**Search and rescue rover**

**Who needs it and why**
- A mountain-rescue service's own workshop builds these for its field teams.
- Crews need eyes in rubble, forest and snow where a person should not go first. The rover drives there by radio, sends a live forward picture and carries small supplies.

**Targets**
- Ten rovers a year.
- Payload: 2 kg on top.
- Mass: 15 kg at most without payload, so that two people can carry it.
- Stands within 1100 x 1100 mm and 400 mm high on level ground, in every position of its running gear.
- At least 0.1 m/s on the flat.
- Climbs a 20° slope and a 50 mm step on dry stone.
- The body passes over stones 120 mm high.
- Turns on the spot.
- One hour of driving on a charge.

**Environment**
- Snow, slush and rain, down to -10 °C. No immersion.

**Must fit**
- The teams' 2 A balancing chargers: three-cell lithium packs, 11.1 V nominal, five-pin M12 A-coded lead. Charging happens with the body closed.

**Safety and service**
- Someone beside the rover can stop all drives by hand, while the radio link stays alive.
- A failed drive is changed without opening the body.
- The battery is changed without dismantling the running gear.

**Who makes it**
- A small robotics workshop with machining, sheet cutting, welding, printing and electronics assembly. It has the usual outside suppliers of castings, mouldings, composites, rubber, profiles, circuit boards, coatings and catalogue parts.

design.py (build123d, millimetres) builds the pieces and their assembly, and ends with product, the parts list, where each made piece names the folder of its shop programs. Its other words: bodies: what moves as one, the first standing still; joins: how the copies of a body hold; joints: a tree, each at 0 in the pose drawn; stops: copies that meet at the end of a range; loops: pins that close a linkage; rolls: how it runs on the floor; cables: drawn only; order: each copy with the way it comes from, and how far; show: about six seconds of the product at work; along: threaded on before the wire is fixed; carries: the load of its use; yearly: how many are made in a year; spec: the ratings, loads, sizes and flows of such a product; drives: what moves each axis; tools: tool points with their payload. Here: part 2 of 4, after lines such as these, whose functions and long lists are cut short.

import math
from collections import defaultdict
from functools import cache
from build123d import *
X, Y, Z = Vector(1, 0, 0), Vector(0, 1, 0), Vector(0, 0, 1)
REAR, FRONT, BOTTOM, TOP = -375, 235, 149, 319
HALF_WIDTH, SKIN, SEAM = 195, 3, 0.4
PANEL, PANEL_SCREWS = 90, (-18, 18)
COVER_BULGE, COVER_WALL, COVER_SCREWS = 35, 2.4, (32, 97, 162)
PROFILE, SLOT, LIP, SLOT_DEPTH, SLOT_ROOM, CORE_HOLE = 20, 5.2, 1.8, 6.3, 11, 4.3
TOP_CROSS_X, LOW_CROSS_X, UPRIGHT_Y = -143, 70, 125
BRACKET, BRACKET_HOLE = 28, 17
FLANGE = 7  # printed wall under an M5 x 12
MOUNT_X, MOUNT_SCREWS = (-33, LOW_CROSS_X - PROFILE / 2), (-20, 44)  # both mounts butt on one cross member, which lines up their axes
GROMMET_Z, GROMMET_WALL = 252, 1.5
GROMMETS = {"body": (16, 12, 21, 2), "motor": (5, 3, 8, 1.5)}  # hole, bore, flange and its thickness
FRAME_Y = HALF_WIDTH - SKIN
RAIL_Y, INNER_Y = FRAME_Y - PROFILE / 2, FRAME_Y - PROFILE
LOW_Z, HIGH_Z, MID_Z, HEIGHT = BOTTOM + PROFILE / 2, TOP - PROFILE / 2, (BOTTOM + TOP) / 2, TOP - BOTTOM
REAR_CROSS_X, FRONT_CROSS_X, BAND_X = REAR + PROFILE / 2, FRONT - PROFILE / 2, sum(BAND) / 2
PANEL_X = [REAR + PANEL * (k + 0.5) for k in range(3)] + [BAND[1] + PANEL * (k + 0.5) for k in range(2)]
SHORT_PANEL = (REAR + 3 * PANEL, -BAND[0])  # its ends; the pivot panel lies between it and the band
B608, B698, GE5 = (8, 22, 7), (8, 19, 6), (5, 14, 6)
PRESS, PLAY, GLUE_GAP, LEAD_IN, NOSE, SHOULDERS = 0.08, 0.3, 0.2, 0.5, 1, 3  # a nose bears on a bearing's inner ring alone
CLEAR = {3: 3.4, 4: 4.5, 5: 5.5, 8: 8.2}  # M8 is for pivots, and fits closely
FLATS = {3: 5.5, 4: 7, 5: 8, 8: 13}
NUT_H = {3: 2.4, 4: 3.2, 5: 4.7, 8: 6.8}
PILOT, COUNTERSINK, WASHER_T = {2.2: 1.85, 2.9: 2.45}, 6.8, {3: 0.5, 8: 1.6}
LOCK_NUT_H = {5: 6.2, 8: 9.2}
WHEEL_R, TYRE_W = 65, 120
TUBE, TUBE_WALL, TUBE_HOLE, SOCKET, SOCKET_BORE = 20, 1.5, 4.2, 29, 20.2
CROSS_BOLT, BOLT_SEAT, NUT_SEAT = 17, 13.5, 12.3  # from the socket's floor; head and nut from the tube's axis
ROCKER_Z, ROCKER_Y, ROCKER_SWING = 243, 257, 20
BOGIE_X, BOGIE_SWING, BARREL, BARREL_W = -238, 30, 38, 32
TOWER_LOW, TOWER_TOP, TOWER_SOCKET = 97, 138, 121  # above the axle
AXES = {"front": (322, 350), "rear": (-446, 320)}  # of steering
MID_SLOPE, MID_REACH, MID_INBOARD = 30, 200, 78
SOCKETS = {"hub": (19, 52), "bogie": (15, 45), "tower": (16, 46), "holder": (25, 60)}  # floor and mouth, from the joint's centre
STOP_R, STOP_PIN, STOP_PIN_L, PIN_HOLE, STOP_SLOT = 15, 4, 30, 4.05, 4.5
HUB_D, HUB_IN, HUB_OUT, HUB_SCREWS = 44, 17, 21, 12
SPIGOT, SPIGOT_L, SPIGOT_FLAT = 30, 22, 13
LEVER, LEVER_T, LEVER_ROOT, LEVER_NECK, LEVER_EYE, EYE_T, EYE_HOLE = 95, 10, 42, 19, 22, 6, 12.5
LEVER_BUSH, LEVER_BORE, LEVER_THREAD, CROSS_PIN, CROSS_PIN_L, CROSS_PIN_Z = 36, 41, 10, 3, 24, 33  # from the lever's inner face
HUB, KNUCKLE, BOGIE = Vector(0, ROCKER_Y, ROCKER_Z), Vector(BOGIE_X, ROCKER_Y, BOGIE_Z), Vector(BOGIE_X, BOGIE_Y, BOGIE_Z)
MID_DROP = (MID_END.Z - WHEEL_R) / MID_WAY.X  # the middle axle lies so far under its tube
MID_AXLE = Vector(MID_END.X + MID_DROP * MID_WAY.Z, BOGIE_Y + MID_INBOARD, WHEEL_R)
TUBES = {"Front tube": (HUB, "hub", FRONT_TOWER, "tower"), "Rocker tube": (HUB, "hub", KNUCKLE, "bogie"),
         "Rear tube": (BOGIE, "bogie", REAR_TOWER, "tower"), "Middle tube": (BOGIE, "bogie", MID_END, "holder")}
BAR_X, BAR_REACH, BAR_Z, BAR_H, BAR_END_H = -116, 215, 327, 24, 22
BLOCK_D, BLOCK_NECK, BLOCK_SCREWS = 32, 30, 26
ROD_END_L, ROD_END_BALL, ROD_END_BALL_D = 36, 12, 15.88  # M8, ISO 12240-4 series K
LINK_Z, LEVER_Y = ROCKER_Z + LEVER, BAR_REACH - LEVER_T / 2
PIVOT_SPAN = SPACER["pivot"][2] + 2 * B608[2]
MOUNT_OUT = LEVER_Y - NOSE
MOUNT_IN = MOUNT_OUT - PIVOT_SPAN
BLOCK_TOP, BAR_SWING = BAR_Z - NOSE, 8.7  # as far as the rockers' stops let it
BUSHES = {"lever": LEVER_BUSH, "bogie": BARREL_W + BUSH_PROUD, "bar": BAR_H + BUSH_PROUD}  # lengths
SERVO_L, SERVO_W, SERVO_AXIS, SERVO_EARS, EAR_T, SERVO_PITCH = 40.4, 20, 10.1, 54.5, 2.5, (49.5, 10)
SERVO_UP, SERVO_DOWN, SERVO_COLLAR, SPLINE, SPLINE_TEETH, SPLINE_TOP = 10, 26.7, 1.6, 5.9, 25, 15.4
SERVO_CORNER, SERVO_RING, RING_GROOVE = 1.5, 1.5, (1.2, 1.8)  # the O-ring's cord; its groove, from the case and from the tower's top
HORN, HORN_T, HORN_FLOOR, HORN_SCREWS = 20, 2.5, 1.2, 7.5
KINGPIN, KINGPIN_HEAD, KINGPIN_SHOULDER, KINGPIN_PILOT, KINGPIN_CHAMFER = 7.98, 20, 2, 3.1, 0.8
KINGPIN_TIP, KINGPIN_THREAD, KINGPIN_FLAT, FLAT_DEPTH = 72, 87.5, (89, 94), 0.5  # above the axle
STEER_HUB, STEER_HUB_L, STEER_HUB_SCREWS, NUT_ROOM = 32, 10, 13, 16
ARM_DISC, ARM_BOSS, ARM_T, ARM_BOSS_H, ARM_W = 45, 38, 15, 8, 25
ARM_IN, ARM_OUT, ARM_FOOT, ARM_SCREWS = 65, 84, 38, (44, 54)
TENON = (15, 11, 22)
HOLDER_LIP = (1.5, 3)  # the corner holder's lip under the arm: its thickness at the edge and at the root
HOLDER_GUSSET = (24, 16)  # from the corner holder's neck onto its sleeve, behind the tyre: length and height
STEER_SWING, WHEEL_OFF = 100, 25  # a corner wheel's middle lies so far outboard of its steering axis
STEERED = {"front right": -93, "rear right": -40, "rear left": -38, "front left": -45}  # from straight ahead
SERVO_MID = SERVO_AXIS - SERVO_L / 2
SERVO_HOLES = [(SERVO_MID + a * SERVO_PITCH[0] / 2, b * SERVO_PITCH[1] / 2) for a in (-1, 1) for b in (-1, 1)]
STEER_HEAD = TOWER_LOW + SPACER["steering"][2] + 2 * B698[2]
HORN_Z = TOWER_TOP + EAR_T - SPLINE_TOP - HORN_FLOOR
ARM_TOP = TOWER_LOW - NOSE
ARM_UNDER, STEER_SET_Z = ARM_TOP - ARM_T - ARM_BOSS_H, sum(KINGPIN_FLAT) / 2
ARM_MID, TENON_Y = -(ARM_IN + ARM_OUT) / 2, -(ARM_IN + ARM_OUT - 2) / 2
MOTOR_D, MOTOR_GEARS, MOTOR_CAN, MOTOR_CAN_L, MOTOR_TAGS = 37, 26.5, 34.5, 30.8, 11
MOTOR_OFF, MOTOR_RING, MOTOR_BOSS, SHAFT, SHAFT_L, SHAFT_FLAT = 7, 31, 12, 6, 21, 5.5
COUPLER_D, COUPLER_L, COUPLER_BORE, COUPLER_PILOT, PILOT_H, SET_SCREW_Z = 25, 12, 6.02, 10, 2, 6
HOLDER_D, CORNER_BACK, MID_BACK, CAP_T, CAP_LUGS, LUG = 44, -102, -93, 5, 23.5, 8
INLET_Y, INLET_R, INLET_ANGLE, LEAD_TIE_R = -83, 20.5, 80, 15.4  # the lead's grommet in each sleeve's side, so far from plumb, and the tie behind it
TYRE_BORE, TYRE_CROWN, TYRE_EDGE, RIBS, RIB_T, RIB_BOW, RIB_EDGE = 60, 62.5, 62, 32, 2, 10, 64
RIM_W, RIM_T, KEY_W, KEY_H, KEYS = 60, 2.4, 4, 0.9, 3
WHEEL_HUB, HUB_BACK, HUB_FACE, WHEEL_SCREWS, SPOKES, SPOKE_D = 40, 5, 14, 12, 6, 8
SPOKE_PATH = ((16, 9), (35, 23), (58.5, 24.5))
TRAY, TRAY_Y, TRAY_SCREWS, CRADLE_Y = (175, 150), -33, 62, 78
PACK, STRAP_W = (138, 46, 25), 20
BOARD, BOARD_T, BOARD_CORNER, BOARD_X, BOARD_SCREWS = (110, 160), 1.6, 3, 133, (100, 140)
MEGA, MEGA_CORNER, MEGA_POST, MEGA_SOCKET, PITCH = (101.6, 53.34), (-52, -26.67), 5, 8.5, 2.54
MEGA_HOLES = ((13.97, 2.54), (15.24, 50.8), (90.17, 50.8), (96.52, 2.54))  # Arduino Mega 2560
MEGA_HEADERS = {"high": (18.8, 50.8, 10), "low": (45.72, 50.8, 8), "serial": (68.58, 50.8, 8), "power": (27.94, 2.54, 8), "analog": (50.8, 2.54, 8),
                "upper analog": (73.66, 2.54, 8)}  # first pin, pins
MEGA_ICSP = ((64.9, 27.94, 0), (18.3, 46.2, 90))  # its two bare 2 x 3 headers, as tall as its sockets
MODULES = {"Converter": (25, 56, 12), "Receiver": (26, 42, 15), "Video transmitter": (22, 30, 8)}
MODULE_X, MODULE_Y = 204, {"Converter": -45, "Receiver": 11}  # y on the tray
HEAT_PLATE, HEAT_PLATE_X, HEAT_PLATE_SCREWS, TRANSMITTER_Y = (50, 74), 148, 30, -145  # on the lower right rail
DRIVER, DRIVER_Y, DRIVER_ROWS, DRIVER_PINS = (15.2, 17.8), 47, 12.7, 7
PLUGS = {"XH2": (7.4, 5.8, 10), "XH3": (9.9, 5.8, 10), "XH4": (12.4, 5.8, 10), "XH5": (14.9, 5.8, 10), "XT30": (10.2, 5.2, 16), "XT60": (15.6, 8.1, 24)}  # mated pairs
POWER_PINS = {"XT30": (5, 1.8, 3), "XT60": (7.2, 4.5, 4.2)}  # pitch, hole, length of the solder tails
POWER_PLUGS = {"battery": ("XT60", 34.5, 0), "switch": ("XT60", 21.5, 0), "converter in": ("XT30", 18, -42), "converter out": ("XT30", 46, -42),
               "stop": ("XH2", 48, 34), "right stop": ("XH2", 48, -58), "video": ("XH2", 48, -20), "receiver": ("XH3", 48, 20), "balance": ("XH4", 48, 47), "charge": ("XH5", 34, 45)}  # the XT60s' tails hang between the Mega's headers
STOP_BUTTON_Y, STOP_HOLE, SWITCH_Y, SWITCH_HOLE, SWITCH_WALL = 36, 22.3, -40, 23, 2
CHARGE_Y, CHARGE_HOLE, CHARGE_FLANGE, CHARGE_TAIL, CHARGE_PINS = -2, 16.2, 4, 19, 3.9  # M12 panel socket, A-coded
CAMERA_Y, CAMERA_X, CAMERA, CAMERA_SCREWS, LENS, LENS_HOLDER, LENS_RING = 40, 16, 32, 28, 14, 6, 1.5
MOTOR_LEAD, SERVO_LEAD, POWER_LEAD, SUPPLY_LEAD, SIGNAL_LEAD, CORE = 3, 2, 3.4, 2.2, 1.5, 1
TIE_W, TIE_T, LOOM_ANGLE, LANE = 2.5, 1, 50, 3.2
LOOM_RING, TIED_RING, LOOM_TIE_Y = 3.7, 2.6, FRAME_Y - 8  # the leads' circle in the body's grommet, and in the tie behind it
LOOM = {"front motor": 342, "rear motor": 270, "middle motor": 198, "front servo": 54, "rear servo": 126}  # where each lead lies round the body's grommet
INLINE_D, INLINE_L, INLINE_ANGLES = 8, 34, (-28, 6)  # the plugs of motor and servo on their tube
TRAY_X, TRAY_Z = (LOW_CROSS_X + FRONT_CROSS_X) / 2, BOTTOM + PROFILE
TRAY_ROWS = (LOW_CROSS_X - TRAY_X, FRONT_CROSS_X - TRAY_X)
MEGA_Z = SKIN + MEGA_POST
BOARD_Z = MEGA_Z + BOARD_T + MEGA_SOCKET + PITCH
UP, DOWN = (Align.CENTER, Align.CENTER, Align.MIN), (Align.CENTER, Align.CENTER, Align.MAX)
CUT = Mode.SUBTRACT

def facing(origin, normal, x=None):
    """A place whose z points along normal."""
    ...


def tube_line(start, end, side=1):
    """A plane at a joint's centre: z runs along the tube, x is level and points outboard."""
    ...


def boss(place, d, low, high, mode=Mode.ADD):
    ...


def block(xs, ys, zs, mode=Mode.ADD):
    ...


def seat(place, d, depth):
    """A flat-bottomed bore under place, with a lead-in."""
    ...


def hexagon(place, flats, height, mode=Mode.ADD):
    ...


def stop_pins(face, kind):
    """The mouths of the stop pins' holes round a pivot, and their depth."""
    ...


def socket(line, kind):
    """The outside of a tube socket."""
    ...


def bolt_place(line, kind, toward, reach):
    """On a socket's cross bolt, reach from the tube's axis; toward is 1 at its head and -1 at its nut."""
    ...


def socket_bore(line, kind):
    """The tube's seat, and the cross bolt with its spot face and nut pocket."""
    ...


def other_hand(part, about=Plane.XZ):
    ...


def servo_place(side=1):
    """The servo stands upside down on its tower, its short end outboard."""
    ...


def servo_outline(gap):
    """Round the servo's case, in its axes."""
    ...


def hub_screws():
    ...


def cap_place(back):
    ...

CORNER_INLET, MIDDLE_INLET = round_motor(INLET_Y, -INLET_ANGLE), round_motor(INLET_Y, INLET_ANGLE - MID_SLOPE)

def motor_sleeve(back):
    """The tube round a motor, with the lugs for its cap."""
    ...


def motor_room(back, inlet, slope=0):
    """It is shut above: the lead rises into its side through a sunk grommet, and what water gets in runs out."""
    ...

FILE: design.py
@cache
def make_corner_holder():
    """For the corners whose lead runs down the arm's +x flank."""
    front, back = -ARM_IN - WHEEL_OFF, 2 - ARM_OUT - WHEEL_OFF
    toe = front + HOLDER_GUSSET[0]
    with BuildPart() as holder:
        with BuildSketch(Plane.YZ):
            Polygon((toe, MOTOR_OFF), (toe, ARM_FOOT - HOLDER_GUSSET[1]), (front, ARM_FOOT), (back, ARM_FOOT), (back, ARM_FOOT - HOLDER_LIP[0]),
                    (CORNER_BACK, ARM_FOOT - HOLDER_LIP[1]), (CORNER_BACK, MOTOR_OFF), align=None)
        extrude(amount=ARM_W / 2, both=True)
        with Locations((0, TENON_Y - WHEEL_OFF, ARM_FOOT)):
            Box(*TENON, align=UP)
        chamfer(holder.edges().group_by(Axis.Z)[-1], 1)
        motor_sleeve(CORNER_BACK)
        motor_room(CORNER_BACK, CORNER_INLET)
        with Locations(*[facing((0, TENON_Y - WHEEL_OFF, z), X) for z in ARM_SCREWS]):
            Hole(CLEAR[3] / 2)
    return holder.part


@cache
def make_corner_holder_mirrored():
    return other_hand(make_corner_holder(), Plane.YZ)


@cache
def make_middle_holder_left():
    """x runs along the middle tube, which comes from behind and passes over the motor."""
    line = tube_line((0, -MID_INBOARD, MID_DROP), (-1, -MID_INBOARD, MID_DROP))
    with BuildPart() as holder:
        motor_sleeve(MID_BACK)
        socket(line, "holder")
        with Locations(line):
            Cone(SOCKET / 2, SOCKET / 2 - 5, 5, rotation=(180, 0, 0), align=UP)
        socket_bore(line, "holder")
        motor_room(MID_BACK, MIDDLE_INLET, MID_SLOPE)
    return holder.part


@cache
def make_middle_holder_right():
    return other_hand(make_middle_holder_left())


@cache
def make_motor_cap():
    with BuildPart() as cap:
        with BuildSketch():
            Circle(HOLDER_D / 2)
            SlotCenterToCenter(2 * CAP_LUGS, LUG)
        extrude(amount=CAP_T)
        chamfer(cap.edges().group_by(Axis.Z)[-1], LEAD_IN)
        boss(Location(), MOTOR_D, -0.8, 0)  # pilot in the holder
        boss(Location(), MOTOR_D - 4, -0.8, 2, CUT)  # hollow inside, well behind the motor's tags
        with GridLocations(2 * CAP_LUGS, 0, 2, 1):
            Hole(1.6)
    return cap.part


@cache
def make_wheel_coupler():
    with BuildPart() as coupler:
        Cylinder(COUPLER_D / 2, COUPLER_L, align=DOWN)
        Cylinder(COUPLER_PILOT / 2, PILOT_H, align=UP)
        rims = coupler.edges().filter_by(GeomType.CIRCLE)
        chamfer(rims.filter_by(lambda e: e.radius > COUPLER_PILOT) + rims.group_by(Axis.Z)[-1], LEAD_IN)
        Hole(COUPLER_BORE / 2)  # slides on the 6 mm D shaft
        with GridLocations(WHEEL_SCREWS, WHEEL_SCREWS, 2, 2):
            Hole(4 / 2)  # M4
        boss(facing((0, 0, -SET_SCREW_Z), X), 4, 0, COUPLER_D / 2, CUT)  # M4, for the set screw on the flat
    return coupler.part


@cache
def make_rim():
    outer = TYRE_BORE - GLUE_GAP
    with BuildPart() as spoke:
        with BuildLine(Plane.XZ) as path:
            ThreePointArc(*SPOKE_PATH)
        with BuildSketch(Plane(origin=path.line @ 0, z_dir=path.line % 0)):
            Circle(SPOKE_D / 2)
        sweep(path=path.line)
    with BuildPart() as rim:
        with BuildSketch(Plane.XZ) as band:
            with Locations((outer - RIM_T / 2, 0)):
                Rectangle(RIM_T, RIM_W)
            chamfer(band.vertices().group_by(Axis.X)[-1], LEAD_IN)
        revolve(axis=Axis.Z)
        boss(Location(), WHEEL_HUB, HUB_BACK, HUB_FACE)
        with PolarLocations(0, SPOKES, 90):
            add(spoke.part)
        with PolarLocations(outer, KEYS, 90):
            Box(2 * KEY_H + PLAY, KEY_W + PLAY, RIM_W / 2, align=DOWN, mode=CUT)  # keyways
        seat(facing((0, 0, HUB_BACK), -Z), COUPLER_PILOT + 0.2, PILOT_H + 1)
        boss(Location(), 2, HUB_BACK, HUB_FACE, CUT)  # a vent in the middle of the hub
        with Locations((0, 0, HUB_FACE)), GridLocations(WHEEL_SCREWS, WHEEL_SCREWS, 2, 2):
            CounterBoreHole(CLEAR[4] / 2, 3.8, 4)
    return rim.part


def barrel(bore, crown, edge):
    """The section of a tyre's ring, which is higher in the middle than at its edges."""
    with BuildSketch(Plane.XZ, mode=Mode.PRIVATE) as section:
        with BuildLine():
            ThreePointArc((edge, -TYRE_W / 2), (crown, 0), (edge, TYRE_W / 2))
            Polyline((edge, TYRE_W / 2), (bore, TYRE_W / 2), (bore, -TYRE_W / 2), (edge, -TYRE_W / 2))
        make_face()
    return section.sketch


@cache
def make_tyre():
    with BuildPart() as rib:
        with BuildSketch(Plane.YZ.offset(TYRE_BORE - 2)):
            with BuildLine(mode=Mode.PRIVATE) as bow:
                ThreePointArc((-RIB_BOW, -TYRE_W / 2 - 2), (0, 0), (-RIB_BOW, TYRE_W / 2 + 2))
            SlotArc(bow.edge(), RIB_T)
        extrude(amount=10)
        revolve(barrel(TYRE_BORE + 0.5, WHEEL_R, RIB_EDGE).rotate(Axis.Z, -20), Axis.Z, 40, mode=Mode.INTERSECT)
    with BuildPart() as tyre:
        revolve(barrel(TYRE_BORE, TYRE_CROWN, TYRE_EDGE).rotate(Axis.Z, 3), Axis.Z)
        with PolarLocations(0, RIBS):
            add(rib.part)
        with BuildSketch(Plane.XZ):  # the ledge that the rim stops on
            Polygon((TYRE_BORE + 0.5, -RIM_W / 2), (TYRE_BORE - 2, -RIM_W / 2), (TYRE_BORE - 2, -RIM_W / 2 - 1), (TYRE_BORE + 0.5, -RIM_W / 2 - 4), align=None)
        revolve(axis=Axis.Z)
        with Locations((0, 0, -RIM_W / 2)), PolarLocations(TYRE_BORE, KEYS, 90):
            Box(2 * KEY_H, KEY_W, RIM_W / 2 - 1, align=UP)  # keys
    return tyre.part


# ================================================================ Trays and board

def mega_holes():
    return [(MEGA_CORNER[0] + x, MEGA_CORNER[1] + y) for x, y in MEGA_HOLES]


@cache
def make_tray():
    with BuildPart() as tray:
        with BuildSketch():
            RectangleRounded(*TRAY, 5)
            with Locations(*[(x, s * TRAY_SCREWS) for x in TRAY_ROWS for s in (-1, 1)]):
                Circle(CLEAR[5] / 2, mode=CUT)
            with Locations(*[(BOARD_X - TRAY_X, s * 47) for s in (-1, 1)]):
                RectangleRounded(80, 26, 5, mode=CUT)  # air reaches the drivers
        extrude(amount=SKIN)
        for x, y in mega_holes():
            boss(Pos(BOARD_X - TRAY_X + x, y), 6, SKIN, MEGA_Z)
            boss(Pos(BOARD_X - TRAY_X + x, y), PILOT[2.2], MEGA_Z - 6.5, MEGA_Z, CUT)
        with Locations((BOARD_X - TRAY_X, 0, BOARD_Z)), GridLocations(*BOARD_SCREWS, 2, 2):
            Cylinder(4, BOARD_Z - SKIN, align=DOWN)
            Hole(4 / 2, 7)  # M3 inserts
        for name, y in MODULE_Y.items():  # a low fence round each taped-down module
            length, width, _ = MODULES[name]
            with BuildSketch(Plane.XY.offset(SKIN)), Locations((MODULE_X - TRAY_X, y)):
                Rectangle(length + 4, width + 4)
                Rectangle(length + 2 * PLAY, width + 2 * PLAY, mode=CUT)
            extrude(amount=2)
    return tray.part


@cache
def make_heat_plate():
    """Leads the video transmitter's heat into the frame. Its screws lie on y = 0"""
    with BuildPart() as plate:
        block((-HEAT_PLATE[0] / 2, HEAT_PLATE[0] / 2), (1 - PROFILE / 2, HEAT_PLATE[1] + 1 - PROFILE / 2), (0, SKIN))
        with GridLocations(HEAT_PLATE_SCREWS, 0, 2, 1):
            Hole(CLEAR[5] / 2)
    return plate.part


@cache
def make_battery_cradle():
    length, width = PACK[0] + 2 * PLAY, PACK[1] + 2 * PLAY
    with BuildPart() as cradle:
        with BuildSketch():
            RectangleRounded(TRAY[0], width + 5, 4)
            with Locations(*[(x, 0) for x in TRAY_ROWS]):
                Circle(CLEAR[5] / 2, mode=CUT)
        extrude(amount=SKIN)
        with BuildSketch(Plane.XY.offset(SKIN)):
            RectangleRounded(length + 5, width + 5, 3)
            Rectangle(length, width, mode=CUT)
        extrude(amount=12)
        for s in (-1, 1):  # notches for the strap
            block((-STRAP_W / 2 - 1, STRAP_W / 2 + 1), (s * PACK[1] / 2, s * PACK[1]), (0, PACK[2]), CUT)
    return cradle.part


@cache
def make_driver_board():
    with BuildPart() as board:
        with BuildSketch():
            RectangleRounded(*BOARD, BOARD_CORNER)
            with GridLocations(*BOARD_SCREWS, 2, 2):
                Circle(3.2 / 2, mode=CUT)
            for kind, x, y in POWER_PLUGS.values():
                if kind in POWER_PINS:
                    pitch, hole, _ = POWER_PINS[kind]
                    with Locations((x, y)), GridLocations(0, pitch, 1, 2):
                        Circle(hole / 2, mode=CUT)
            for name, (_, _, pins) in MEGA_HEADERS.items():
                with Locations(header_middle(name)), GridLocations(PITCH, 0, pins, 1):
                    Circle(1 / 2, mode=CUT)
        extrude(amount=BOARD_T)
    return board.part


# ================================================================ Bought: fasteners and bearings

def shank(d, length, tip=0.12):
    with BuildSketch(Plane.XZ, mode=Mode.PRIVATE) as side:
        Polygon((0, 0), (0, -length), (d / 2 - tip * d, -length), (d / 2, tip * d - length), (d / 2, 0), align=None)
    revolve(side.sketch, Axis.Z)


def dome(d, height, crown):
    with BuildSketch(Plane.XZ, mode=Mode.PRIVATE) as side:
        with BuildLine():
            Polyline((crown / 2, height), (0, height), (0, 0), (d / 2, 0), (d / 2, 0.15 * height))
            RadiusArc((d / 2, 0.15 * height), (crown / 2, height), -0.6 * d)
        make_face()
    revolve(side.sketch, Axis.Z)


@cache
def make_button_screw(d, length):  # ISO 7380
    head, height, key = {2.5: (4.7, 1.4, 1.5), 3: (5.7, 1.65, 2), 4: (7.6, 2.2, 2.5), 5: (9.5, 2.75, 3), 8: (14, 4.4, 5)}[d]
    with BuildPart() as screw:
        shank(d, length)
        dome(head, height, 1.3 * key)
        hexagon(Pos(0, 0, 0.3 * height), key, height, CUT)
    return screw.part


@cache
def make_cap_screw(d, length):  # ISO 4762
    head, key = {3: (5.5, 2.5), 4: (7, 3)}[d]
    with BuildPart() as screw:
        shank(d, length)
        Cylinder(head / 2, d, align=UP)
        hexagon(Pos(0, 0, 0.4 * d), key, d, CUT)
    return screw.part


@cache
def make_countersunk_screw(length):  # ISO 10642, M3
    with BuildPart() as screw:
        shank(3, length, 0.1)
        Cone(1.5, 3.36, 1.86, align=DOWN)
        hexagon(Pos(0, 0, -1.3), 2, 2, CUT)
    return screw.part


@cache
def make_tapping_screw(d, length):
    head, height = 1.9 * d, 0.83 * d
    with BuildPart() as screw:
        boss(Location(), d, 0.8 * d - length, 0)
        with Locations((0, 0, -length)):
            Cone(0.1 * d, d / 2, 0.8 * d, align=UP)
        dome(head, height, 0.6 * head)
        with Locations((0, 0, height)), PolarLocations(0, 2, 0, 180):
            Box(0.55 * head, 0.22 * d, height, mode=CUT)
    return screw.part


@cache
def make_hex_bolt(length):  # ISO 4014, M8
    with BuildPart() as bolt:
        shank(8, length, 0.08)
        hexagon(Location(), FLATS[8], 5.3)
    return bolt.part


@cache
def make_strap_eye():
    """For the strap over the load; its collar lies on a side panel"""
    with BuildPart() as eye:
        shank(5, 8)
        Cylinder(5, 3, align=UP)
        with Locations(facing((0, 0, 10.5), X)):
            Torus(7, 2)
    return eye.part


@cache
def make_set_screw():  # ISO 4026 M4 x 10
    with BuildPart() as screw:
        shank(4, 10)
        hexagon(Pos(0, 0, -2.5), 2, 3, CUT)
    return screw.part


@cache
def make_nut(d, height=None, locking=False):  # ISO 4032; thin ISO 4035; with a nylon collar ISO 7040
    height = height or NUT_H[d]
    with BuildPart() as nut:
        hexagon(Location(), FLATS[d], height)
        if locking:
            boss(Location(), 0.94 * FLATS[d], height, LOCK_NUT_H[d])
        Hole(d / 2)
    return nut.part


@cache
def make_ring(bore, outside, low, high):
    """Washers and heat-set inserts."""
    with BuildPart() as ring:
        boss(Location(), outside, low, high)
        Hole(bore / 2)
    return ring.part


@cache
def make_threaded_rod(d, length):
    with BuildPart() as rod:
        boss(Location(), d, -length, 0)
        chamfer(rod.edges().filter_by(GeomType.CIRCLE), 0.4)
    return rod.part


@cache
def make_stop_pin():  # ISO 8734
    with BuildPart() as pin:
        boss(Location(), STOP_PIN, 0.63, STOP_PIN_L)
        fillet(pin.edges().sort_by(Axis.Z)[-1], 0.32)
        Cone(STOP_PIN / 2 - 0.17, STOP_PIN / 2, 0.63, align=UP)
    return pin.part


@cache
def make_spring_pin():  # ISO 8752
    with BuildPart() as pin:
        Cylinder(CROSS_PIN / 2, CROSS_PIN_L)
        chamfer(pin.edges().filter_by(GeomType.CIRCLE), 0.6, 0.3)
        Hole(CROSS_PIN / 2 - 0.6)
        block((-0.18, 0.18), (-CROSS_PIN, 0), (-CROSS_PIN_L, CROSS_PIN_L), CUT)
    return pin.part


@cache
def make_slot_nut(d):
    """Under the lips of a slot that runs along x. Its sprung ball keeps it in place when the screw is out."""
    with BuildPart() as nut:
        with BuildSketch(Plane.YZ.offset(-4)):
            Polygon((0, -3.7), (2.7, -3.7), (4, -2.4), (4, 0), (2.4, 0), (2.4, 0.8), (0, 0.8), align=None)
            mirror(about=Plane.YZ)
        extrude(amount=11.5)
        with Locations((5.9, 0, -3.5)):
            Sphere(1)
        Hole(d / 2)
    return nut.part


@cache
def make_o_ring():
    with BuildPart() as ring:
        Torus((LENS + LENS_RING) / 2, LENS_RING / 2)
    return ring.part


@cache
def make_servo_ring():
    """An O-ring, as it lies stretched round the servo's case."""
    path = servo_outline(SERVO_RING / 2).wire()
    with BuildPart() as ring:
        with BuildSketch(Plane(origin=path @ 0, z_dir=path % 0)):
            Circle(SERVO_RING / 2)
        sweep(path=path)
    return ring.part


@cache
def make_bracket():
    """Its legs lie on x = 0 and y = 0."""
    with BuildPart() as bracket:
        with BuildSketch():
            Polygon((0, 0), (BRACKET, 0), (BRACKET, SKIN), (SKIN, BRACKET), (0, BRACKET), align=None)
        extrude(amount=PROFILE / 2 - 0.5, both=True)
        block((SKIN, BRACKET), (SKIN, BRACKET), (-7, 7), CUT)
        for point, way in (((BRACKET_HOLE, 0, 0), Y), ((0, BRACKET_HOLE, 0), X)):
            boss(facing(point, way), CLEAR[5], 0, SKIN, CUT)
    return bracket.part


@cache
def make_inner_ring(bearing):
    bore, outside, width = bearing
    return make_ring(bore, round(bore + 0.32 * (outside - bore), 1), 0, width)


@cache
def make_outer_ring(bearing):
    """With its balls and two rubber seals."""
    bore, outside, width = bearing
    with BuildPart() as ring:
        Cylinder(outside / 2, width, align=UP)
        chamfer(ring.edges().filter_by(GeomType.CIRCLE), 0.3)
        with Locations((0, 0, 0), (0, 0, width)):
            Cylinder(outside / 2 - 1.8, 0.6, mode=CUT)
        Hole((bore + 0.32 * (outside - bore)) / 2 + 0.08)
    return ring.part


@cache
def make_ball(bore, d, width):
    """The ball of a rod end or a spherical bearing; its bore runs along y."""
    with BuildPart() as ball:
        Sphere(d / 2)
        Box(d + 1, width, d + 1, mode=Mode.INTERSECT)
        Cylinder(bore / 2, width, rotation=(90, 0, 0), mode=CUT)
    return ball.part


@cache
def make_spherical_race():
    with BuildPart() as race:
        Cylinder(GE5[1] / 2, 4)
        Sphere(5.03, mode=CUT)
    return race.part


@cache
def make_rod_end():
    """Female, M8: its eye's axis is y, and the shank points down."""
    with BuildPart() as eye:
        Cylinder(11, 9, rotation=(90, 0, 0))
        fillet(eye.edges().filter_by(GeomType.CIRCLE), 1.35)
        boss(Location(), 12.5, -ROD_END_L, -9.5)
        hexagon(Pos(0, 0, -ROD_END_L), 14, 5)
        boss(Location(), 8, -ROD_END_L, 16 - ROD_END_L, CUT)
        with Locations((0, -4.5, 0), (0, 4.5, 0)):
            Cylinder(8.85, 0.9, rotation=(90, 0, 0), mode=CUT)  # the race lies a little below the faces
        Sphere(ROD_END_BALL_D / 2 + 0.03, mode=CUT)
    return eye.part


# ================================================================ Bought: drives and electrics

@cache
def make_servo():
    with BuildPart() as case:
        block((SERVO_AXIS - SERVO_L, SERVO_AXIS), (-SERVO_W / 2, SERVO_W / 2), (-SERVO_DOWN, SERVO_UP))
        fillet(case.edges().filter_by(Axis.Z), SERVO_CORNER)
        chamfer(case.edges().group_by(Axis.Z)[0], 0.6)
        for z in (-19, -2):  # seams between lid, middle and floor
            with BuildSketch(Plane.XY.offset(z)), Locations((SERVO_MID, 0)):
                Rectangle(SERVO_L + 1, SERVO_W + 1)
                RectangleRounded(SERVO_L - 0.6, SERVO_W - 0.6, 1.2, mode=CUT)
            extrude(amount=0.4, mode=CUT)
        with BuildSketch():
            with Locations((SERVO_MID, 0)):
                RectangleRounded(SERVO_EARS, SERVO_W - 1, 2)
            with Locations(*SERVO_HOLES):
                Circle(2.2, mode=CUT)
        extrude(amount=EAR_T)
        boss(Location(), 13, SERVO_UP, SERVO_UP + SERVO_COLLAR)
        boss(Location(), SPLINE + 0.1, SERVO_UP - 2, SERVO_UP + SERVO_COLLAR, CUT)
        block((SERVO_AXIS - 1, SERVO_AXIS + 2), (-3, 3), (2 - SERVO_DOWN, 6 - SERVO_DOWN))  # the lead's boot
    return case.part


@cache
def make_servo_output():
    with BuildPart() as output:
        boss(Location(), SPLINE, SERVO_UP - 1.9, SPLINE_TOP)
        with Locations((0, 0, SPLINE_TOP)):
            with PolarLocations(SPLINE / 2, SPLINE_TEETH):
                Box(0.5, 0.3, 3.2, align=DOWN, mode=CUT)
            Hole(3 / 2, 6)
    return output.part


@cache
def make_servo_horn():
    with BuildPart() as horn:
        Cylinder(HORN / 2, HORN_T, align=UP)
        Cylinder(4.3, 4.5, align=UP)
        boss(Location(), SPLINE, HORN_FLOOR, 4.5, CUT)
        with Locations(Z * HORN_FLOOR), PolarLocations(SPLINE / 2, SPLINE_TEETH, 90):
            Box(0.48, 0.3, 3.1, align=UP)
        Hole(1.6)
        with PolarLocations(HORN_SCREWS, 6, 90):
            Hole(1.35)
    return horn.part


@cache
def make_motor():
    middle, back = Pos(0, -MOTOR_OFF), -MOTOR_GEARS - MOTOR_CAN_L
    with BuildPart() as motor:
        boss(middle, MOTOR_CAN, back, -MOTOR_GEARS)
        fillet(motor.edges().group_by(Axis.Z)[0], 2)
        boss(middle, MOTOR_D, -MOTOR_GEARS, 0)
        boss(middle, 10, back - 2.5, back)  # rear bearing
        with Locations(middle), PolarLocations(MOTOR_RING / 2, 6, 30):
            Hole(3 / 2, 3)
        boss(Location(), MOTOR_BOSS, 0, 6)
        boss(Location(), SHAFT + 0.06, -6, 6, CUT)
        with Locations(middle * Pos(0, 0, back)), GridLocations(2 * MOTOR_TAGS, 0, 2, 1):
            Box(0.5, 3, 6, align=DOWN)
    return motor.part


@cache
def make_motor_shaft():
    """Its flat faces x."""
    with BuildPart() as shaft:
        boss(Location(), SHAFT, -5.9, SHAFT_L)
        chamfer(shaft.edges().group_by(Axis.Z)[-1], 0.4)
        block((SHAFT_FLAT - SHAFT / 2, SHAFT), (-SHAFT, SHAFT), (SHAFT_L - 12, SHAFT_L), CUT)
    return shaft.part


def header_middle(name):
    x, y, pins = MEGA_HEADERS[name]
    return MEGA_CORNER[0] + x + (pins - 1) * PITCH / 2, MEGA_CORNER[1] + y


@cache
def make_controller():
    with BuildPart() as mega:
        with BuildSketch():
            with Locations(MEGA_CORNER):
                RectangleRounded(*MEGA, 1, align=(Align.MIN, Align.MIN))
            with Locations(*mega_holes()):
                Circle(1.6, mode=CUT)
        extrude(amount=BOARD_T)
        with Locations((*MEGA_CORNER, BOARD_T)):
            for x, y, size in ((1.7, 38, (16, 12, 10.5)), (4.5, 8, (13, 9, 10.5)), (54, 28, (14, 14, 1.2)), (20, 36, (5, 5, 1)), (22, 10, (6, 6, 6)),
                               (72.5, 27.94, (6, 6, 4.3)), (95.25, 29.2, (5, 45.7, MEGA_SOCKET))):  # USB, jack, chips, capacitor, reset button, spare socket
                with Locations((x, y)):
                    Box(*size, align=UP)
            for x, y, turn in MEGA_ICSP:
                with Locations(Location((x, y), turn)):
                    Box(2 * PITCH, 3 * PITCH, PITCH, align=UP)
                    with GridLocations(PITCH, PITCH, 2, 3):
                        Box(0.64, 0.64, MEGA_SOCKET, align=UP)
        for name, (_, _, pins) in MEGA_HEADERS.items():
            with Locations((*header_middle(name), BOARD_T + MEGA_SOCKET)):
                Box(pins * PITCH, 2.5, MEGA_SOCKET, align=DOWN)
                with GridLocations(PITCH, 0, pins, 1):
                    Box(0.7, 0.7, 7, align=DOWN, mode=CUT)
    return mega.part


@cache
def make_header_pins(pins):
    """The board's face is z = 0, and the row runs along y."""
    with BuildPart() as row:
        with Locations((0, 0, -3)), GridLocations(0, PITCH, 1, pins):
            Box(0.64, 0.64, 3 + PITCH + 6, align=UP)
    return row.part


@cache
def make_header(pins):
    with BuildPart() as header:
        Box(PITCH, pins * PITCH, PITCH, align=UP)
        with GridLocations(PITCH, PITCH, 2, pins - 1):
            Box(PITCH / 4, PITCH / 4, PITCH, rotation=(0, 0, 45), align=UP, mode=CUT)  # where the strip snaps
        add(make_header_pins(pins), mode=CUT)
    return header.part


@cache
def make_driver_socket():
    with BuildPart() as strip:
        Box(2.5, DRIVER_PINS * PITCH, MEGA_SOCKET, align=UP)
        with Locations((0, 0, MEGA_SOCKET)), GridLocations(0, PITCH, 1, DRIVER_PINS):
            Box(0.64, 0.64, 6.5, align=DOWN, mode=CUT)
    return strip.part


@cache
def make_motor_driver():
    """Its two pin strips stand on z = 0."""
    with BuildPart() as driver:
        with GridLocations(DRIVER_ROWS, 0, 2, 1):
            Box(2.5, DRIVER_PINS * PITCH, PITCH, align=UP)
        with GridLocations(DRIVER_ROWS, PITCH, 2, DRIVER_PINS):
            Box(0.64, 0.64, 6, align=DOWN)
        with Locations((0, 0, PITCH)):
            Box(*DRIVER, BOARD_T, align=UP)
            Box(4.4, 5, BOARD_T + 1.1, align=UP)  # the bridge
    return driver.part


@cache
def make_plug(kind):
    """A keyed board socket with its plug in it."""
    length, width, height = PLUGS[kind]
    with BuildPart() as plug:
        Box(length, width, 0.65 * height, align=UP)
        Box(length - 1.2, width - 1.2, height, align=UP)
        chamfer(plug.edges().filter_by(Axis.Z).group_by(Axis.X)[-1], 0.9)  # the key
        if kind in POWER_PINS:
            pitch, hole, tail = POWER_PINS[kind]
            with GridLocations(pitch, 0, 2, 1):
                Cylinder((hole - PLAY) / 2, tail, align=DOWN)
    return plug.part


@cache
def make_module(name):
    length, width, height = MODULES[name]
    with BuildPart() as module:
        Box(length, width, height, align=UP)
        chamfer(module.edges().group_by(Axis.Z)[-1], 1)
        if name == "Converter":
            with Locations((0, 0, height)), GridLocations(4, 0, 5, 1):
                Box(2, width - 20, 8, mode=CUT)  # cooling fins
        else:
            boss(Pos(length / 2 - 5, 0), 4, height, height + 55)  # aerial
    return module.part


@cache
def make_battery():
    with BuildPart() as pack:
        Box(*PACK, align=UP)
        fillet(pack.edges().filter_by(Axis.X), 3)
    return pack.part


@cache
def make_strap():
    with BuildPart() as strap:
        with BuildSketch(Plane.YZ), Locations((0, (SKIN + PACK[2]) / 2)):
            RectangleRounded(PACK[1] + 3, SKIN + PACK[2] + 3, 1.5)
            Rectangle(PACK[1], SKIN + PACK[2], mode=CUT)
        extrude(amount=STRAP_W / 2, both=True)
    return strap.part


@cache
def make_camera():
    """It looks along z; its board's front lies on z = 0."""
    with BuildPart() as camera:
        Box(CAMERA, CAMERA, BOARD_T, align=DOWN)
        with GridLocations(CAMERA_SCREWS, CAMERA_SCREWS, 2, 2):
            Hole(1.2)
        Box(17, 17, LENS_HOLDER, align=UP)
        boss(Location(), LENS, LENS_HOLDER, COVER_BULGE - CAMERA_X - 0.5)
        chamfer(camera.edges().group_by(Axis.Z)[-1], LEAD_IN)
        block((-4, 4), (-2, 2), (-BOARD_T - 5, -BOARD_T))  # its socket
    return camera.part


@cache
def make_stop_body():
    with BuildPart() as body:
        Cylinder(14.75, 11, align=UP)
        fillet(body.edges().group_by(Axis.Z)[-1], 1.2)
        Cylinder(11, 13, align=DOWN)
        boss(Location(), 18.3, 5, 11, CUT)
    return body.part


@cache
def make_stop_head():
    with BuildPart() as head:
        boss(Location(), 30, 20, 39)
        fillet(head.edges().group_by(Axis.Z)[-1], 9.5)
        fillet(head.edges().group_by(Axis.Z)[0], 1.5)
        boss(Location(), 18, 10.2, 20)
    return head.part


@cache
def make_stop_nut():
    with BuildPart() as nut:
        boss(Location(), 29, -8, -2)
        Hole(11)
        with PolarLocations(14.5, 12):
            Hole(1.45)
    return nut.part


@cache
def make_stop_contacts():
    with BuildPart() as contacts:
        block((-14.75, 14.75), (-14.75, 14.75), (-19, -13))
        fillet(contacts.edges().filter_by(Axis.Z), 2)
        block((-4.85, 4.85), (-19, 19), (-47, -19))
        with Locations((0, 0, -39)), GridLocations(0, 38, 1, 2):
            Box(4.5, 12, 4.5, mode=CUT)  # the wires go in at the block's ends
        with Locations((0, 0, -47)), GridLocations(0, 28, 1, 2):
            Cylinder(3.25, 2, mode=CUT)  # terminal screws
    return contacts.part


@cache
def make_switch_body():
    r = SWITCH_HOLE / 2 - 0.15
    with BuildPart() as body:
        Cylinder(13, 2.2, align=UP)
        fillet(body.edges().group_by(Axis.Z)[-1], 1.1)
        Cylinder(r, 17, align=DOWN)
        with BuildSketch(Plane.XZ):  # sprung wings
            Polygon((r - 1, -0.8), (r + 0.15, -0.8), (r + 0.9, -2.9), (r - 0.2, -16), (r - 1, -16), align=None)
            mirror(about=Plane.YZ)
        extrude(amount=2.5, both=True)
        Sphere(9.8, mode=CUT)
        with Locations((0, 0, -17)), GridLocations(0, 7, 1, 2):
            Box(6.3, 0.8, 8, align=DOWN)
    return body.part


@cache
def make_switch_rocker():
    tipped = Rot(10, 0, 0)
    with BuildPart() as rocker:
        Sphere(9.6)
        with Locations(tipped * Pos(0, 0, -4.8)):
            Box(20, 20, 10, align=DOWN, mode=CUT)
        for side, align in ((1, Align.MIN), (-1, Align.MAX)):
            with Locations(tipped * Location((0, 0, 2), (10 * side, 0, 0))):
                Box(30, 30, 20, align=(Align.CENTER, align, Align.MIN), mode=CUT)
    return rocker.part


def charge_pins():
    return [*GridLocations(CHARGE_PINS, CHARGE_PINS, 2, 2), Location()]


@cache
def make_charge_socket():
    with BuildPart() as shell:
        Cylinder(10, CHARGE_FLANGE, align=UP)
        chamfer(shell.edges().group_by(Axis.Z)[-1], 0.4)
        Cylinder(8, CHARGE_TAIL - 4, align=DOWN)  # M16 x 1.5
        boss(Location(), 12, -5, CHARGE_FLANGE, CUT)  # M12 x 1
        boss(Location(), 8.4, -5, CHARGE_FLANGE - 0.5)  # the insert
        for pin in charge_pins():
            boss(pin, 1, -5, CHARGE_FLANGE, CUT)
            boss(pin, 1.4, -CHARGE_TAIL, -5)  # solder cups
    return shell.part


@cache
def make_charge_nut():
    with BuildPart() as nut:
        hexagon(Pos(0, 0, -5), 19, 3)
        Hole(8.04)
    return nut.part


@cache
def make_charge_cap():
    with BuildPart() as cap:
        Cylinder(7.5, 7, align=UP)
        with PolarLocations(7.5, 12):
            Hole(0.6)  # grip
        Cylinder(6, 6, align=DOWN)  # M12 x 1
        Cylinder(4.5, 6, align=DOWN, mode=CUT)
    return cap.part


@cache
def make_inline_plug():
    """Plug and socket, pushed together."""
    with BuildPart() as plug:
        Cylinder(INLINE_D / 2, INLINE_L)
        chamfer(plug.edges().filter_by(GeomType.CIRCLE), 1.5)
        with BuildSketch(Plane.XY.offset(5)):  # where they part
            Circle(INLINE_D / 2)
            Circle(INLINE_D / 2 - 0.5, mode=CUT)
        extrude(amount=0.5, mode=CUT)
    return plug.part

def grommet(which):
    hole, bore, flange, lip = GROMMETS[which]
    with BuildPart() as ring:
        boss(Location(), flange, -GROMMET_WALL - lip, lip)
        fillet(ring.edges().filter_by(GeomType.CIRCLE), 0.4 * lip)
        boss(Location(), flange + 1, -GROMMET_WALL, 0, CUT)
        boss(Location(), hole, -GROMMET_WALL, 0)
        Hole(bore / 2)
    return ring.part


@cache
def make_motor_grommet():
    return grommet("motor")


def loom_spot(lead, radius=LOOM_RING):
    return (X * radius).rotate(Axis.Z, LOOM[lead])


@cache
def make_grommet():
    """Blind; its skin is pierced for each lead, and closes round it."""
    _, bore, _, lip = GROMMETS["body"]
    with BuildPart() as blind:
        add(grommet("body"))
        boss(Location(), bore, lip - 0.8, lip)
        for lead in LOOM:
            boss(Pos(loom_spot(lead)), MOTOR_LEAD if "motor" in lead else SERVO_LEAD + 0.2, 0, lip, CUT)
    return blind.part


@cache
def make_anchor_tie(radius):
    """Drawn tight round the leads behind a grommet. Its head can't pass, so a pull doesn't reach the plugs or the motor's tags"""
    with BuildPart() as tie:
        Cylinder(radius + TIE_T, TIE_W)
        with Locations((0, -radius - 2.2)):
            Box(5, 3.6, 4)  # the head, and the slot for its pawl
            Box(5, 1.4, TIE_W, mode=CUT)
        Hole(radius)
    return tie.part


def lanes(kind):
    """What a tie of this kind goes round: the diameter of tube or socket, and each lane's radius, angle and room. A tie at a socket's mouth holds the leads as high as the socket."""
    d = SOCKET if kind == "Socket" else TUBE
    if kind in ("Plug", "Middle"):
        return d, {lane: ((TUBE + INLINE_D) / 2, angle, INLINE_D) for lane, angle in enumerate(INLINE_ANGLES[:2 if kind == "Plug" else 1])}
    radius = ((TUBE if kind == "Tube" else SOCKET) + MOTOR_LEAD) / 2 + 0.2
    return d, {lane: (radius, lane * math.degrees(LANE / radius), MOTOR_LEAD + 0.4) for lane in (-1, 0, 1)}


@cache
def make_round_tie(kind):
    """A cable tie round a tube or socket and the leads or plugs on its x side."""
    d, rounds = lanes(kind)
    with BuildPart() as tie:
        for grow, mode in ((TIE_T, Mode.ADD), (0, CUT)):
            with BuildSketch(mode=Mode.PRIVATE) as bundle:
                Circle(d / 2 + grow)
                for radius, angle, room in rounds.values():
                    with PolarLocations(radius, 1, angle):
                        Circle(room / 2 + grow)
                make_hull()
            extrude(bundle.sketch, amount=TIE_W / 2, both=True, mode=mode)
        with Locations(Rot(0, 0, 80 if kind == "Mouth" else 60) * Pos(d / 2 + 2.2, 0)):
            Box(3.6, 5, 4)  # the head
    return tie.part


@cache
def make_square_tie(length, width, lead, spread):
    """A cable tie round a servo or an arm, and the lead on its x side, which lies within spread of the middle."""
    x, y = length / 2, width / 2
    with BuildPart() as tie:
        with BuildSketch():
            for g, mode in ((TIE_T, Mode.ADD), (0, CUT)):
                Polygon((-x - g, -y - g), (x + g, -y - g), (x + lead + 0.4 + g, -spread), (x + lead + 0.4 + g, spread), (x + g, y + g), (-x - g, y + g), align=None, mode=mode)
        extrude(amount=TIE_W / 2, both=True)
        with Locations((x - 3, -y - 2.2)):
            Box(5, 3.6, 4)  # the head
    return tie.part


# ================================================================ Putting it together

places, bodies = defaultdict(list), defaultdict(list, body=[])
order, joins, joints, stops, loops, drives, cables = [], [], [], [], [], [], []
tyres, limbs, corners, motor_ends, profiles = {}, {}, {}, {}, []
SIDES = {"right": -1, "left": 1}


def sided(point, side):
    point = Vector(point)
    return Vector(point.X, point.Y * side, point.Z)


def way_of(place, local=Z):
    return (place * Pos(local)).position - place.position


def numbers(vector):
    return [round(v, 4) for v in Vector(vector)]


def copy_of(piece, body, place):
    places[piece].append(place)
    name = f"{piece}-{len(places[piece])}"
    bodies[body].append(name)
    return name


def step(names, way=None, travel=0, steps=order, **more):
    steps.append({"put": names, **({"from": numbers(way), "travel": travel} if way is not None else {}), **more})
    return names


def put(piece, body, place, way=None, travel=0, steps=order):
    """One copy, which comes in from way."""
    return step([copy_of(piece, body, place)], way, travel, steps)[0]


def drive_in(piece, body, spots, travel, steps=order):
    """Screws, nuts and inserts, which come in along their own z."""
    return step([copy_of(piece, body, spot) for spot in spots], way_of(spots[0]), travel, steps)


def group(name):
    order.append({"group": name, "steps": []})
    return order[-1]["steps"]


def join(first, others, how):
    joins.extend([first, other, how] for other in others)


def load_profile(piece, place, length):
    """Starts a group with a length of profile, into whose slots all its nuts are slid from one end. Gives the group's name and steps."""
    name = f"profile {len(profiles) + 1}"
    steps = group(name)
    put(piece, "body", place, steps=steps)
    profiles.append((place.inverse(), length, step([], way_of(place, X), length + 10, steps)))
    return f"@{name}", steps


def slot_nuts(sites, piece="Slot nut M5"):
    """A site lies on a profile's face, z out of it and x along its slot."""
    for site in sites:
        for into, length, nuts in profiles:
            x, y, z = (into * site).position
            if abs(x) < length / 2 and math.hypot(y, z) < PROFILE / 2 + PLAY:
                nuts.append(copy_of(piece, "body", site * Pos(0, 0, -LIP)))


def fix_to_frame(piece, place, way, sites, wall=SKIN, travel=30, steps=order):
    """A piece over its nuts, then its screws."""
    name = put(piece, "body", place, way, travel, steps)
    frame_screws(sites, wall, steps)
    return name


def frame_screws(sites, wall=SKIN, steps=order):
    slot_nuts(sites)
    for way in dict.fromkeys(tuple(numbers(way_of(site))) for site in sites):
        drive_in("Flange screw" if wall == FLANGE else "Frame screw", "body", [s * Pos(0, 0, wall) for s in sites if tuple(numbers(way_of(s))) == way], 40, steps)


def fit_bearings(size, mouth, span, housing, fixed, turning, spacer_name):
    """A bearing under mouth, the spacer, and a second bearing from the other end."""
    bearing, out = {"608": B608, "698": B698}[size], way_of(mouth)
    for depth, way in ((bearing[2], out), (span, -out)):
        if depth == span:
            put(spacer_name, turning, mouth * Pos(0, 0, bearing[2] - span), -out, span)
        spot = mouth * Pos(0, 0, -depth)
        rings = step([copy_of(f"Outer ring {size}", fixed, spot), copy_of(f"Inner ring {size}", turning, spot)], way, 30)
        join(housing, rings[:1], "press")


def fit_bush(which, body, host, face, steps):
    """Into the face of host, along the z of face."""
    name = put(f"{which.title()} bush", body, face, -way_of(face), BUSHES[which] + 5, steps)
    join(host, [name], "glue")  # epoxy
    return name


def fit_stop_pins(face, kind, housing, body):
    """Gives the first of them."""
    mouths, depth = stop_pins(face, kind)
    pins = drive_in("Stop pin", body, [mouth * Pos(0, 0, -depth) for mouth in mouths], STOP_PIN_L)
    join(housing, pins, "glue")
    return pins[0]


def set_inserts(piece, body, host, spots, steps=order):
    join(host, drive_in(piece, body, spots, 10, steps), "press")  # melted in, and held by their knurls


def hinge(name, on, moves, point, axis, swing=None, **more):
    joints.append({"name": name, "type": "hinge", "on": on, "moves": moves, "at": numbers(point), "axis": numbers(axis), **({"range": swing} if swing else {}), **more})


def cross_bolt(line, kind, body):
    drive_in("Nut M4", body, [bolt_place(line, kind, -1, NUT_SEAT + 0.03)], 6)  # it stands on the ridges of the printed layers
    drive_in("Socket screw", body, [bolt_place(line, kind, 1, BOLT_SEAT)], 32)


def tube_ends(name, side):
    """The lines of a tube's two sockets."""
    start, _, end, _ = TUBES[name]
    return tube_line(sided(start, side), sided(end, side), side), tube_line(sided(end, side), sided(start, side), side)


def fit_tube(name, side, body, holder, piece, place):
    """A tube into its socket in holder, and the next joint onto its far end. The ends are sanded bare and bedded in epoxy; the bolts clock them while it sets."""
    (near, far), (_, first, _, last) = tube_ends(name, side), TUBES[name]
    pipe = put(name, body, near.offset(SOCKETS[first][0] + PLAY).location, near.z_dir, 40)
    cross_bolt(near, first, body)
    joint = put(piece, body, place, near.z_dir, 40)
    cross_bolt(far, last, body)
    join(pipe, [holder, joint], "glue")
    limbs[name, side] = holder, pipe, joint
    return joint


def cross_member(x, z, inward):
    """It gets its brackets aside, where a driver reaches their screws. Gives its group, and the sites of its brackets on the rails."""
    name, aside = load_profile("Cross member", Location((x, 0, z), (0, 0, 90)), 2 * INNER_Y)
    on_rails = []
    for s in (-1, 1):
        corner, along, across = Vector(x + inward * PROFILE / 2, s * INNER_Y, z), X * inward, -Y * s
        fix_to_frame("Corner bracket", facing(corner, along.cross(across), along), along, [facing(corner + across * BRACKET_HOLE, along, Y)], steps=aside)
        on_rails.append(facing(corner + along * BRACKET_HOLE, across, X))
    return name, aside, on_rails


def build_level(z, middle):
    """One of the frame's two rectangles. The uprights come with the lower one."""
    on_rails = []
    for x, inward in ((REAR_CROSS_X, 1), (FRONT_CROSS_X, -1)):  # with the side on which their brackets lie
        name, aside, brackets = cross_member(x, z, inward)
        face = x + inward * PROFILE / 2
        sites = [facing((face, s * UPRIGHT_Y, z), X * inward, Y) for s in (-1, 1)]
        if z == LOW_Z:
            for site in sites:
                fix_to_frame("Upright", facing((face, site.position.Y, MID_Z), X * inward, Y * inward), X * inward, [site], FLANGE, steps=aside)
        step([name], Z, 30)
        if z == HIGH_Z:
            frame_screws(sites, FLANGE)
        on_rails += brackets
        if inward == 1:
            step([load_profile("Rail", Pos((REAR + FRONT) / 2, RAIL_Y, z), FRONT - REAR)[0]], Y, 30)
    step([load_profile("Rail", Pos((REAR + FRONT) / 2, -RAIL_Y, z), FRONT - REAR)[0]], -Y, 30)
    name, _, brackets = cross_member(middle[0], z, middle[1])
    step([name], Z, 30)
    frame_screws(on_rails + brackets)


def build_frame():
    """Gives the tray and the heat plate, which are screwed down while nothing is over their screws."""
    build_level(LOW_Z, (LOW_CROSS_X, 1))
    tray = fix_to_frame("Tray", Pos(TRAY_X, TRAY_Y, TRAY_Z), Z, [facing((TRAY_X + x, TRAY_Y + s * TRAY_SCREWS, TRAY_Z), Z, Y) for x in TRAY_ROWS for s in (-1, 1)])
    fix_to_frame("Battery cradle", Pos(TRAY_X, CRADLE_Y, TRAY_Z), Z, [facing((TRAY_X + x, CRADLE_Y, TRAY_Z), Z, Y) for x in TRAY_ROWS])
    plate = Pos(HEAT_PLATE_X, -RAIL_Y, TRAY_Z)
    sink = fix_to_frame("Heat plate", plate, Z, [plate * spot for spot in GridLocations(HEAT_PLATE_SCREWS, 0, 2, 1)])
    build_level(HIGH_Z, (TOP_CROSS_X, -1))
    face = TOP_CROSS_X + PROFILE / 2
    sites = [facing(point, way, Y) for y in (-BLOCK_SCREWS, BLOCK_SCREWS) for point, way in (((face, y, HIGH_Z), X), ((TOP_CROSS_X, y, TOP - PROFILE), -Z))]
    pivot = fix_to_frame("Pivot block", Pos(BAR_X, 0, BLOCK_TOP), X, sites, FLANGE, 50)
    fit_bearings("608", Pos(BAR_X, 0, BLOCK_TOP), PIVOT_SPAN, pivot, "body", "bar", "Pivot spacer")
    return tray, sink


def panel_place(x, side):
    return facing((x, side * FRAME_Y, MID_Z), Y * side, -X * side)


def grommet_place(side):
    return facing((BAND_X, side * FRAME_Y, GROMMET_Z), Y * side, -X * side)


def build_side(hand, side):
    """Rocker mount and panels; gives a stop pin of the mount."""
    sites = [facing((x, side * INNER_Y, z), -Y * side, X) for x in MOUNT_SCREWS for z in (LOW_Z, HIGH_Z)]
    mount = fix_to_frame(f"Rocker mount {hand}", Pos(0, 0, MID_Z), -Y * side, sites, FLANGE, 50)
    face = facing((0, side * MOUNT_OUT, ROCKER_Z), Y * side, X)
    fit_bearings("608", face, PIVOT_SPAN, mount, "body", f"{hand} rocker", "Pivot spacer")
    pin = fit_stop_pins(face, "rocker", mount, "body")
    put("Grommet", "body", grommet_place(side), Y * side, 10)
    panels = [({1: "Switch panel", -1: "Stop panel"}[side] if x == PANEL_X[-1] else "Side panel", x) for x in PANEL_X]
    for piece, x in panels + [("Short panel", sum(SHORT_PANEL) / 2), ("Pivot panel", 0)]:
        sites = [facing((x + u, side * FRAME_Y, z), Y * side, X) for u in PANEL_SCREWS for z in (LOW_Z, HIGH_Z)]
        eyes = [sites.pop()] if x == PANEL_X[3] else []  # its upper front screw is an eye for the load's strap
        fix_to_frame(piece, panel_place(x, side), Y * side, sites)
        if eyes:
            slot_nuts(eyes)
            drive_in("Strap eye", "body", [eye * Pos(0, 0, SKIN) for eye in eyes], 40)
    return pin


def build_rocker(hand, side, pin):
    """Lever, hub, tubes, knuckle and bogie of one side."""
    rocker, bogie, out = f"{hand} rocker", f"{hand} bogie", Y * side
    root = facing((0, side * LEVER_Y, ROCKER_Z), out, -X * side)
    square = [root * spot for spot in GridLocations(HUB_SCREWS, HUB_SCREWS, 2, 2)]
    aside = group(f"{hand} lever")
    lever = put("Rocker lever", rocker, root, steps=aside)
    fit_bush("lever", rocker, lever, root, aside)
    join(lever, drive_in("Cross pin", rocker, [root * facing(Z * CROSS_PIN_Z, X)], 30, aside), "press")  # keeps the rocker on its bush, whatever the glue does
    set_inserts("Insert M4", rocker, lever, [spot * Pos(0, 0, ROCKER_Y - HUB_IN + SPIGOT_L - LEVER_Y) for spot in square], aside)
    eye = root * Pos(0, LEVER, LEVER_T / 2)
    race, _ = step([copy_of("Spherical bearing race", rocker, eye), copy_of("Spherical bearing ball", f"{hand} link", eye * Rot(90, 0, 0))], out, 10, aside)
    join(lever, [race], "press")
    step([f"@{hand} lever"], out, 30)
    drive_in("Pivot bolt", rocker, [facing((0, side * MOUNT_IN, ROCKER_Z), -out)], 85)
    hub = put(f"Rocker hub {hand}", rocker, Pos(sided(HUB, side)), out, 30)
    drive_in("Hub screw", rocker, [spot * Pos(0, 0, ROCKER_Y + HUB_OUT - 4 - LEVER_Y) for spot in square], 28)
    hinge(rocker, "body", rocker, sided(HUB, side), Y, [-ROCKER_SWING, ROCKER_SWING], holds_by="load", lifted=True)
    stops.extend({"joint": rocker, "at": end, "between": [lever, pin]} for end in (-ROCKER_SWING, ROCKER_SWING))

    knuckle = fit_tube("Rocker tube", side, rocker, hub, "Knuckle", tube_ends("Rocker tube", side)[1].location)
    face = facing(sided(KNUCKLE, side) + out * BARREL_W / 2, out, HUB - KNUCKLE)
    fit_bearings("608", face, BARREL_W, knuckle, rocker, bogie, "Bogie spacer")
    pin = fit_stop_pins(face, "bogie", knuckle, rocker)
    aside = group(bogie)
    half = put(f"Bogie {hand}", bogie, Pos(sided(BOGIE, side)), steps=aside)
    fit_bush("bogie", bogie, half, face * Pos(0, 0, NOSE), aside)
    step([f"@{bogie}"], out, 30)
    drive_in("Washer M8", bogie, [face * Pos(0, 0, NOSE + BUSHES["bogie"])], 10)
    drive_in("Pivot bolt", bogie, [face * Pos(0, 0, NOSE + BUSHES["bogie"] + WASHER_T[8])], 85)
    drive_in("Lock nut M8", bogie, [face * Pos(0, 0, -BARREL_W) * Rot(180, 0, 0)], 18)
    hinge(bogie, rocker, bogie, sided(BOGIE, side), Y, [-BOGIE_SWING, BOGIE_SWING], holds_by="load", lifted=True)
    stops.extend({"joint": bogie, "at": end, "between": [half, pin]} for end in (-BOGIE_SWING, BOGIE_SWING))
    build_steering("front", hand, side, hub)
    build_steering("rear", hand, side, half)
    build_middle(hand, side, half)


def corner_place(end, hand):
    """On a corner's axle, turned as it is steered: y points away from the arm."""
    side, (x, y) = SIDES[hand], AXES[end]
    return Location((x, side * y, WHEEL_R), (0, 0, STEERED[f"{end} {hand}"] + 90 - 90 * side))


def middle_place(side):
    return Location(tuple(sided(MID_AXLE, side)), (0, MID_SLOPE, 0))


def carrier_of(end, hand):
    return f"{hand} rocker" if end == "front" else f"{hand} bogie"


def lead_side(end, side):
    """Which flank of a steering arm, along its x, faces the tube when the wheel stands straight."""
    return side if end == "rear" else -side


def build_steering(end, hand, side, holder):
    carrier, corner, name = carrier_of(end, hand), f"{end} {hand} arm", f"{end} {hand} steering"
    turned = corner_place(end, hand)
    axle = Pos(turned.position)
    housing = fit_tube(f"{end.title()} tube", side, carrier, holder, f"{end.title()} tower {hand}", axle)
    servo = axle * servo_place(side)
    ears = [servo * Pos(x, y) * Rot(180, 0, 0) for x, y in SERVO_HOLES]
    set_inserts("Insert M3", carrier, housing, [ear * Pos(0, 0, -EAR_T) for ear in ears])
    fit_bearings("698", axle * facing(Z * TOWER_LOW, -Z), STEER_HEAD - TOWER_LOW, housing, carrier, corner, "Steering spacer")
    put("Kingpin", corner, turned, Z, 70)
    put("Steering hub", corner, turned * Pos(0, 0, ARM_TOP), -Z, 30)
    drive_in("Set screw", corner, [turned * facing((KINGPIN / 2 - FLAT_DEPTH + 10, 0, STEER_SET_Z), X)], 15)  # in line with the head's flat; run in lightly, and tightened after the nut
    drive_in("Lock nut M8", corner, [turned * facing(Z * (ARM_TOP - STEER_HUB_L), -Z, X)], 20)  # 6 N m against a key in the pin's tip, on hub, inner rings and spacer
    arm = put("Steering arm", corner, turned, -Z, 30)
    drive_in("Steering screw", corner, [turned * facing(Z * ARM_UNDER, -Z, X) * spot for spot in hub_screws()], 22)

    under = turned * Pos(0, 0, HORN_Z)
    horn = put("Servo horn", corner, under, Z, 25)
    drive_in("Horn screw", corner, [under * Pos(0, 0, HORN_T) * spot for spot in PolarLocations(HORN_SCREWS, 3, 90)], 25)
    aside = group(f"{end} {hand} servo")
    case, output = step([copy_of("Servo", carrier, servo), copy_of("Servo output", corner, turned * servo_place())], steps=aside)
    put("Servo ring", carrier, servo * Pos(0, 0, EAR_T + RING_GROOVE[1] / 2), -Z, 20, aside)  # greased
    step([f"@{end} {hand} servo"], Z, 30)  # centred, with the wheel straight
    join(output, [horn], "press")  # a push fit on 25 teeth, kept together by the servo's screws
    step([copy_of("Washer M3", carrier, ear) for ear in ears], X, 30)
    drive_in("Servo screw", carrier, [ear * Pos(0, 0, WASHER_T[3]) for ear in ears], 35)
    corners[end, hand], offset = (case, arm), STEERED[f"{end} {hand}"]
    hinge(name, carrier, corner, turned.position, Z, [-STEER_SWING - offset, STEER_SWING - offset])
    drives.append({"joint": name, "by": [case, output], "rated": 0.8, "peak": 2.45, "speed": 400, "brake": False})

    middle, flank = turned * Pos(0, WHEEL_OFF), lead_side(end, side)
    join(arm, [put("Corner holder" if flank > 0 else "Corner holder mirrored", corner, middle, -Z, 30)], "glue")  # epoxy fills the pocket round the tenon
    drive_in("Nut M3", corner, [turned * facing((ARM_W / 2 - 2.8, TENON_Y, z), X, Y) for z in ARM_SCREWS], 5)
    drive_in("Arm screw", corner, [turned * facing((-ARM_W / 2, TENON_Y, z), -X) for z in ARM_SCREWS], 28)
    build_drive(f"{end} {hand}", corner, middle, middle, cap_place(CORNER_BACK), -flank * INLET_ANGLE)
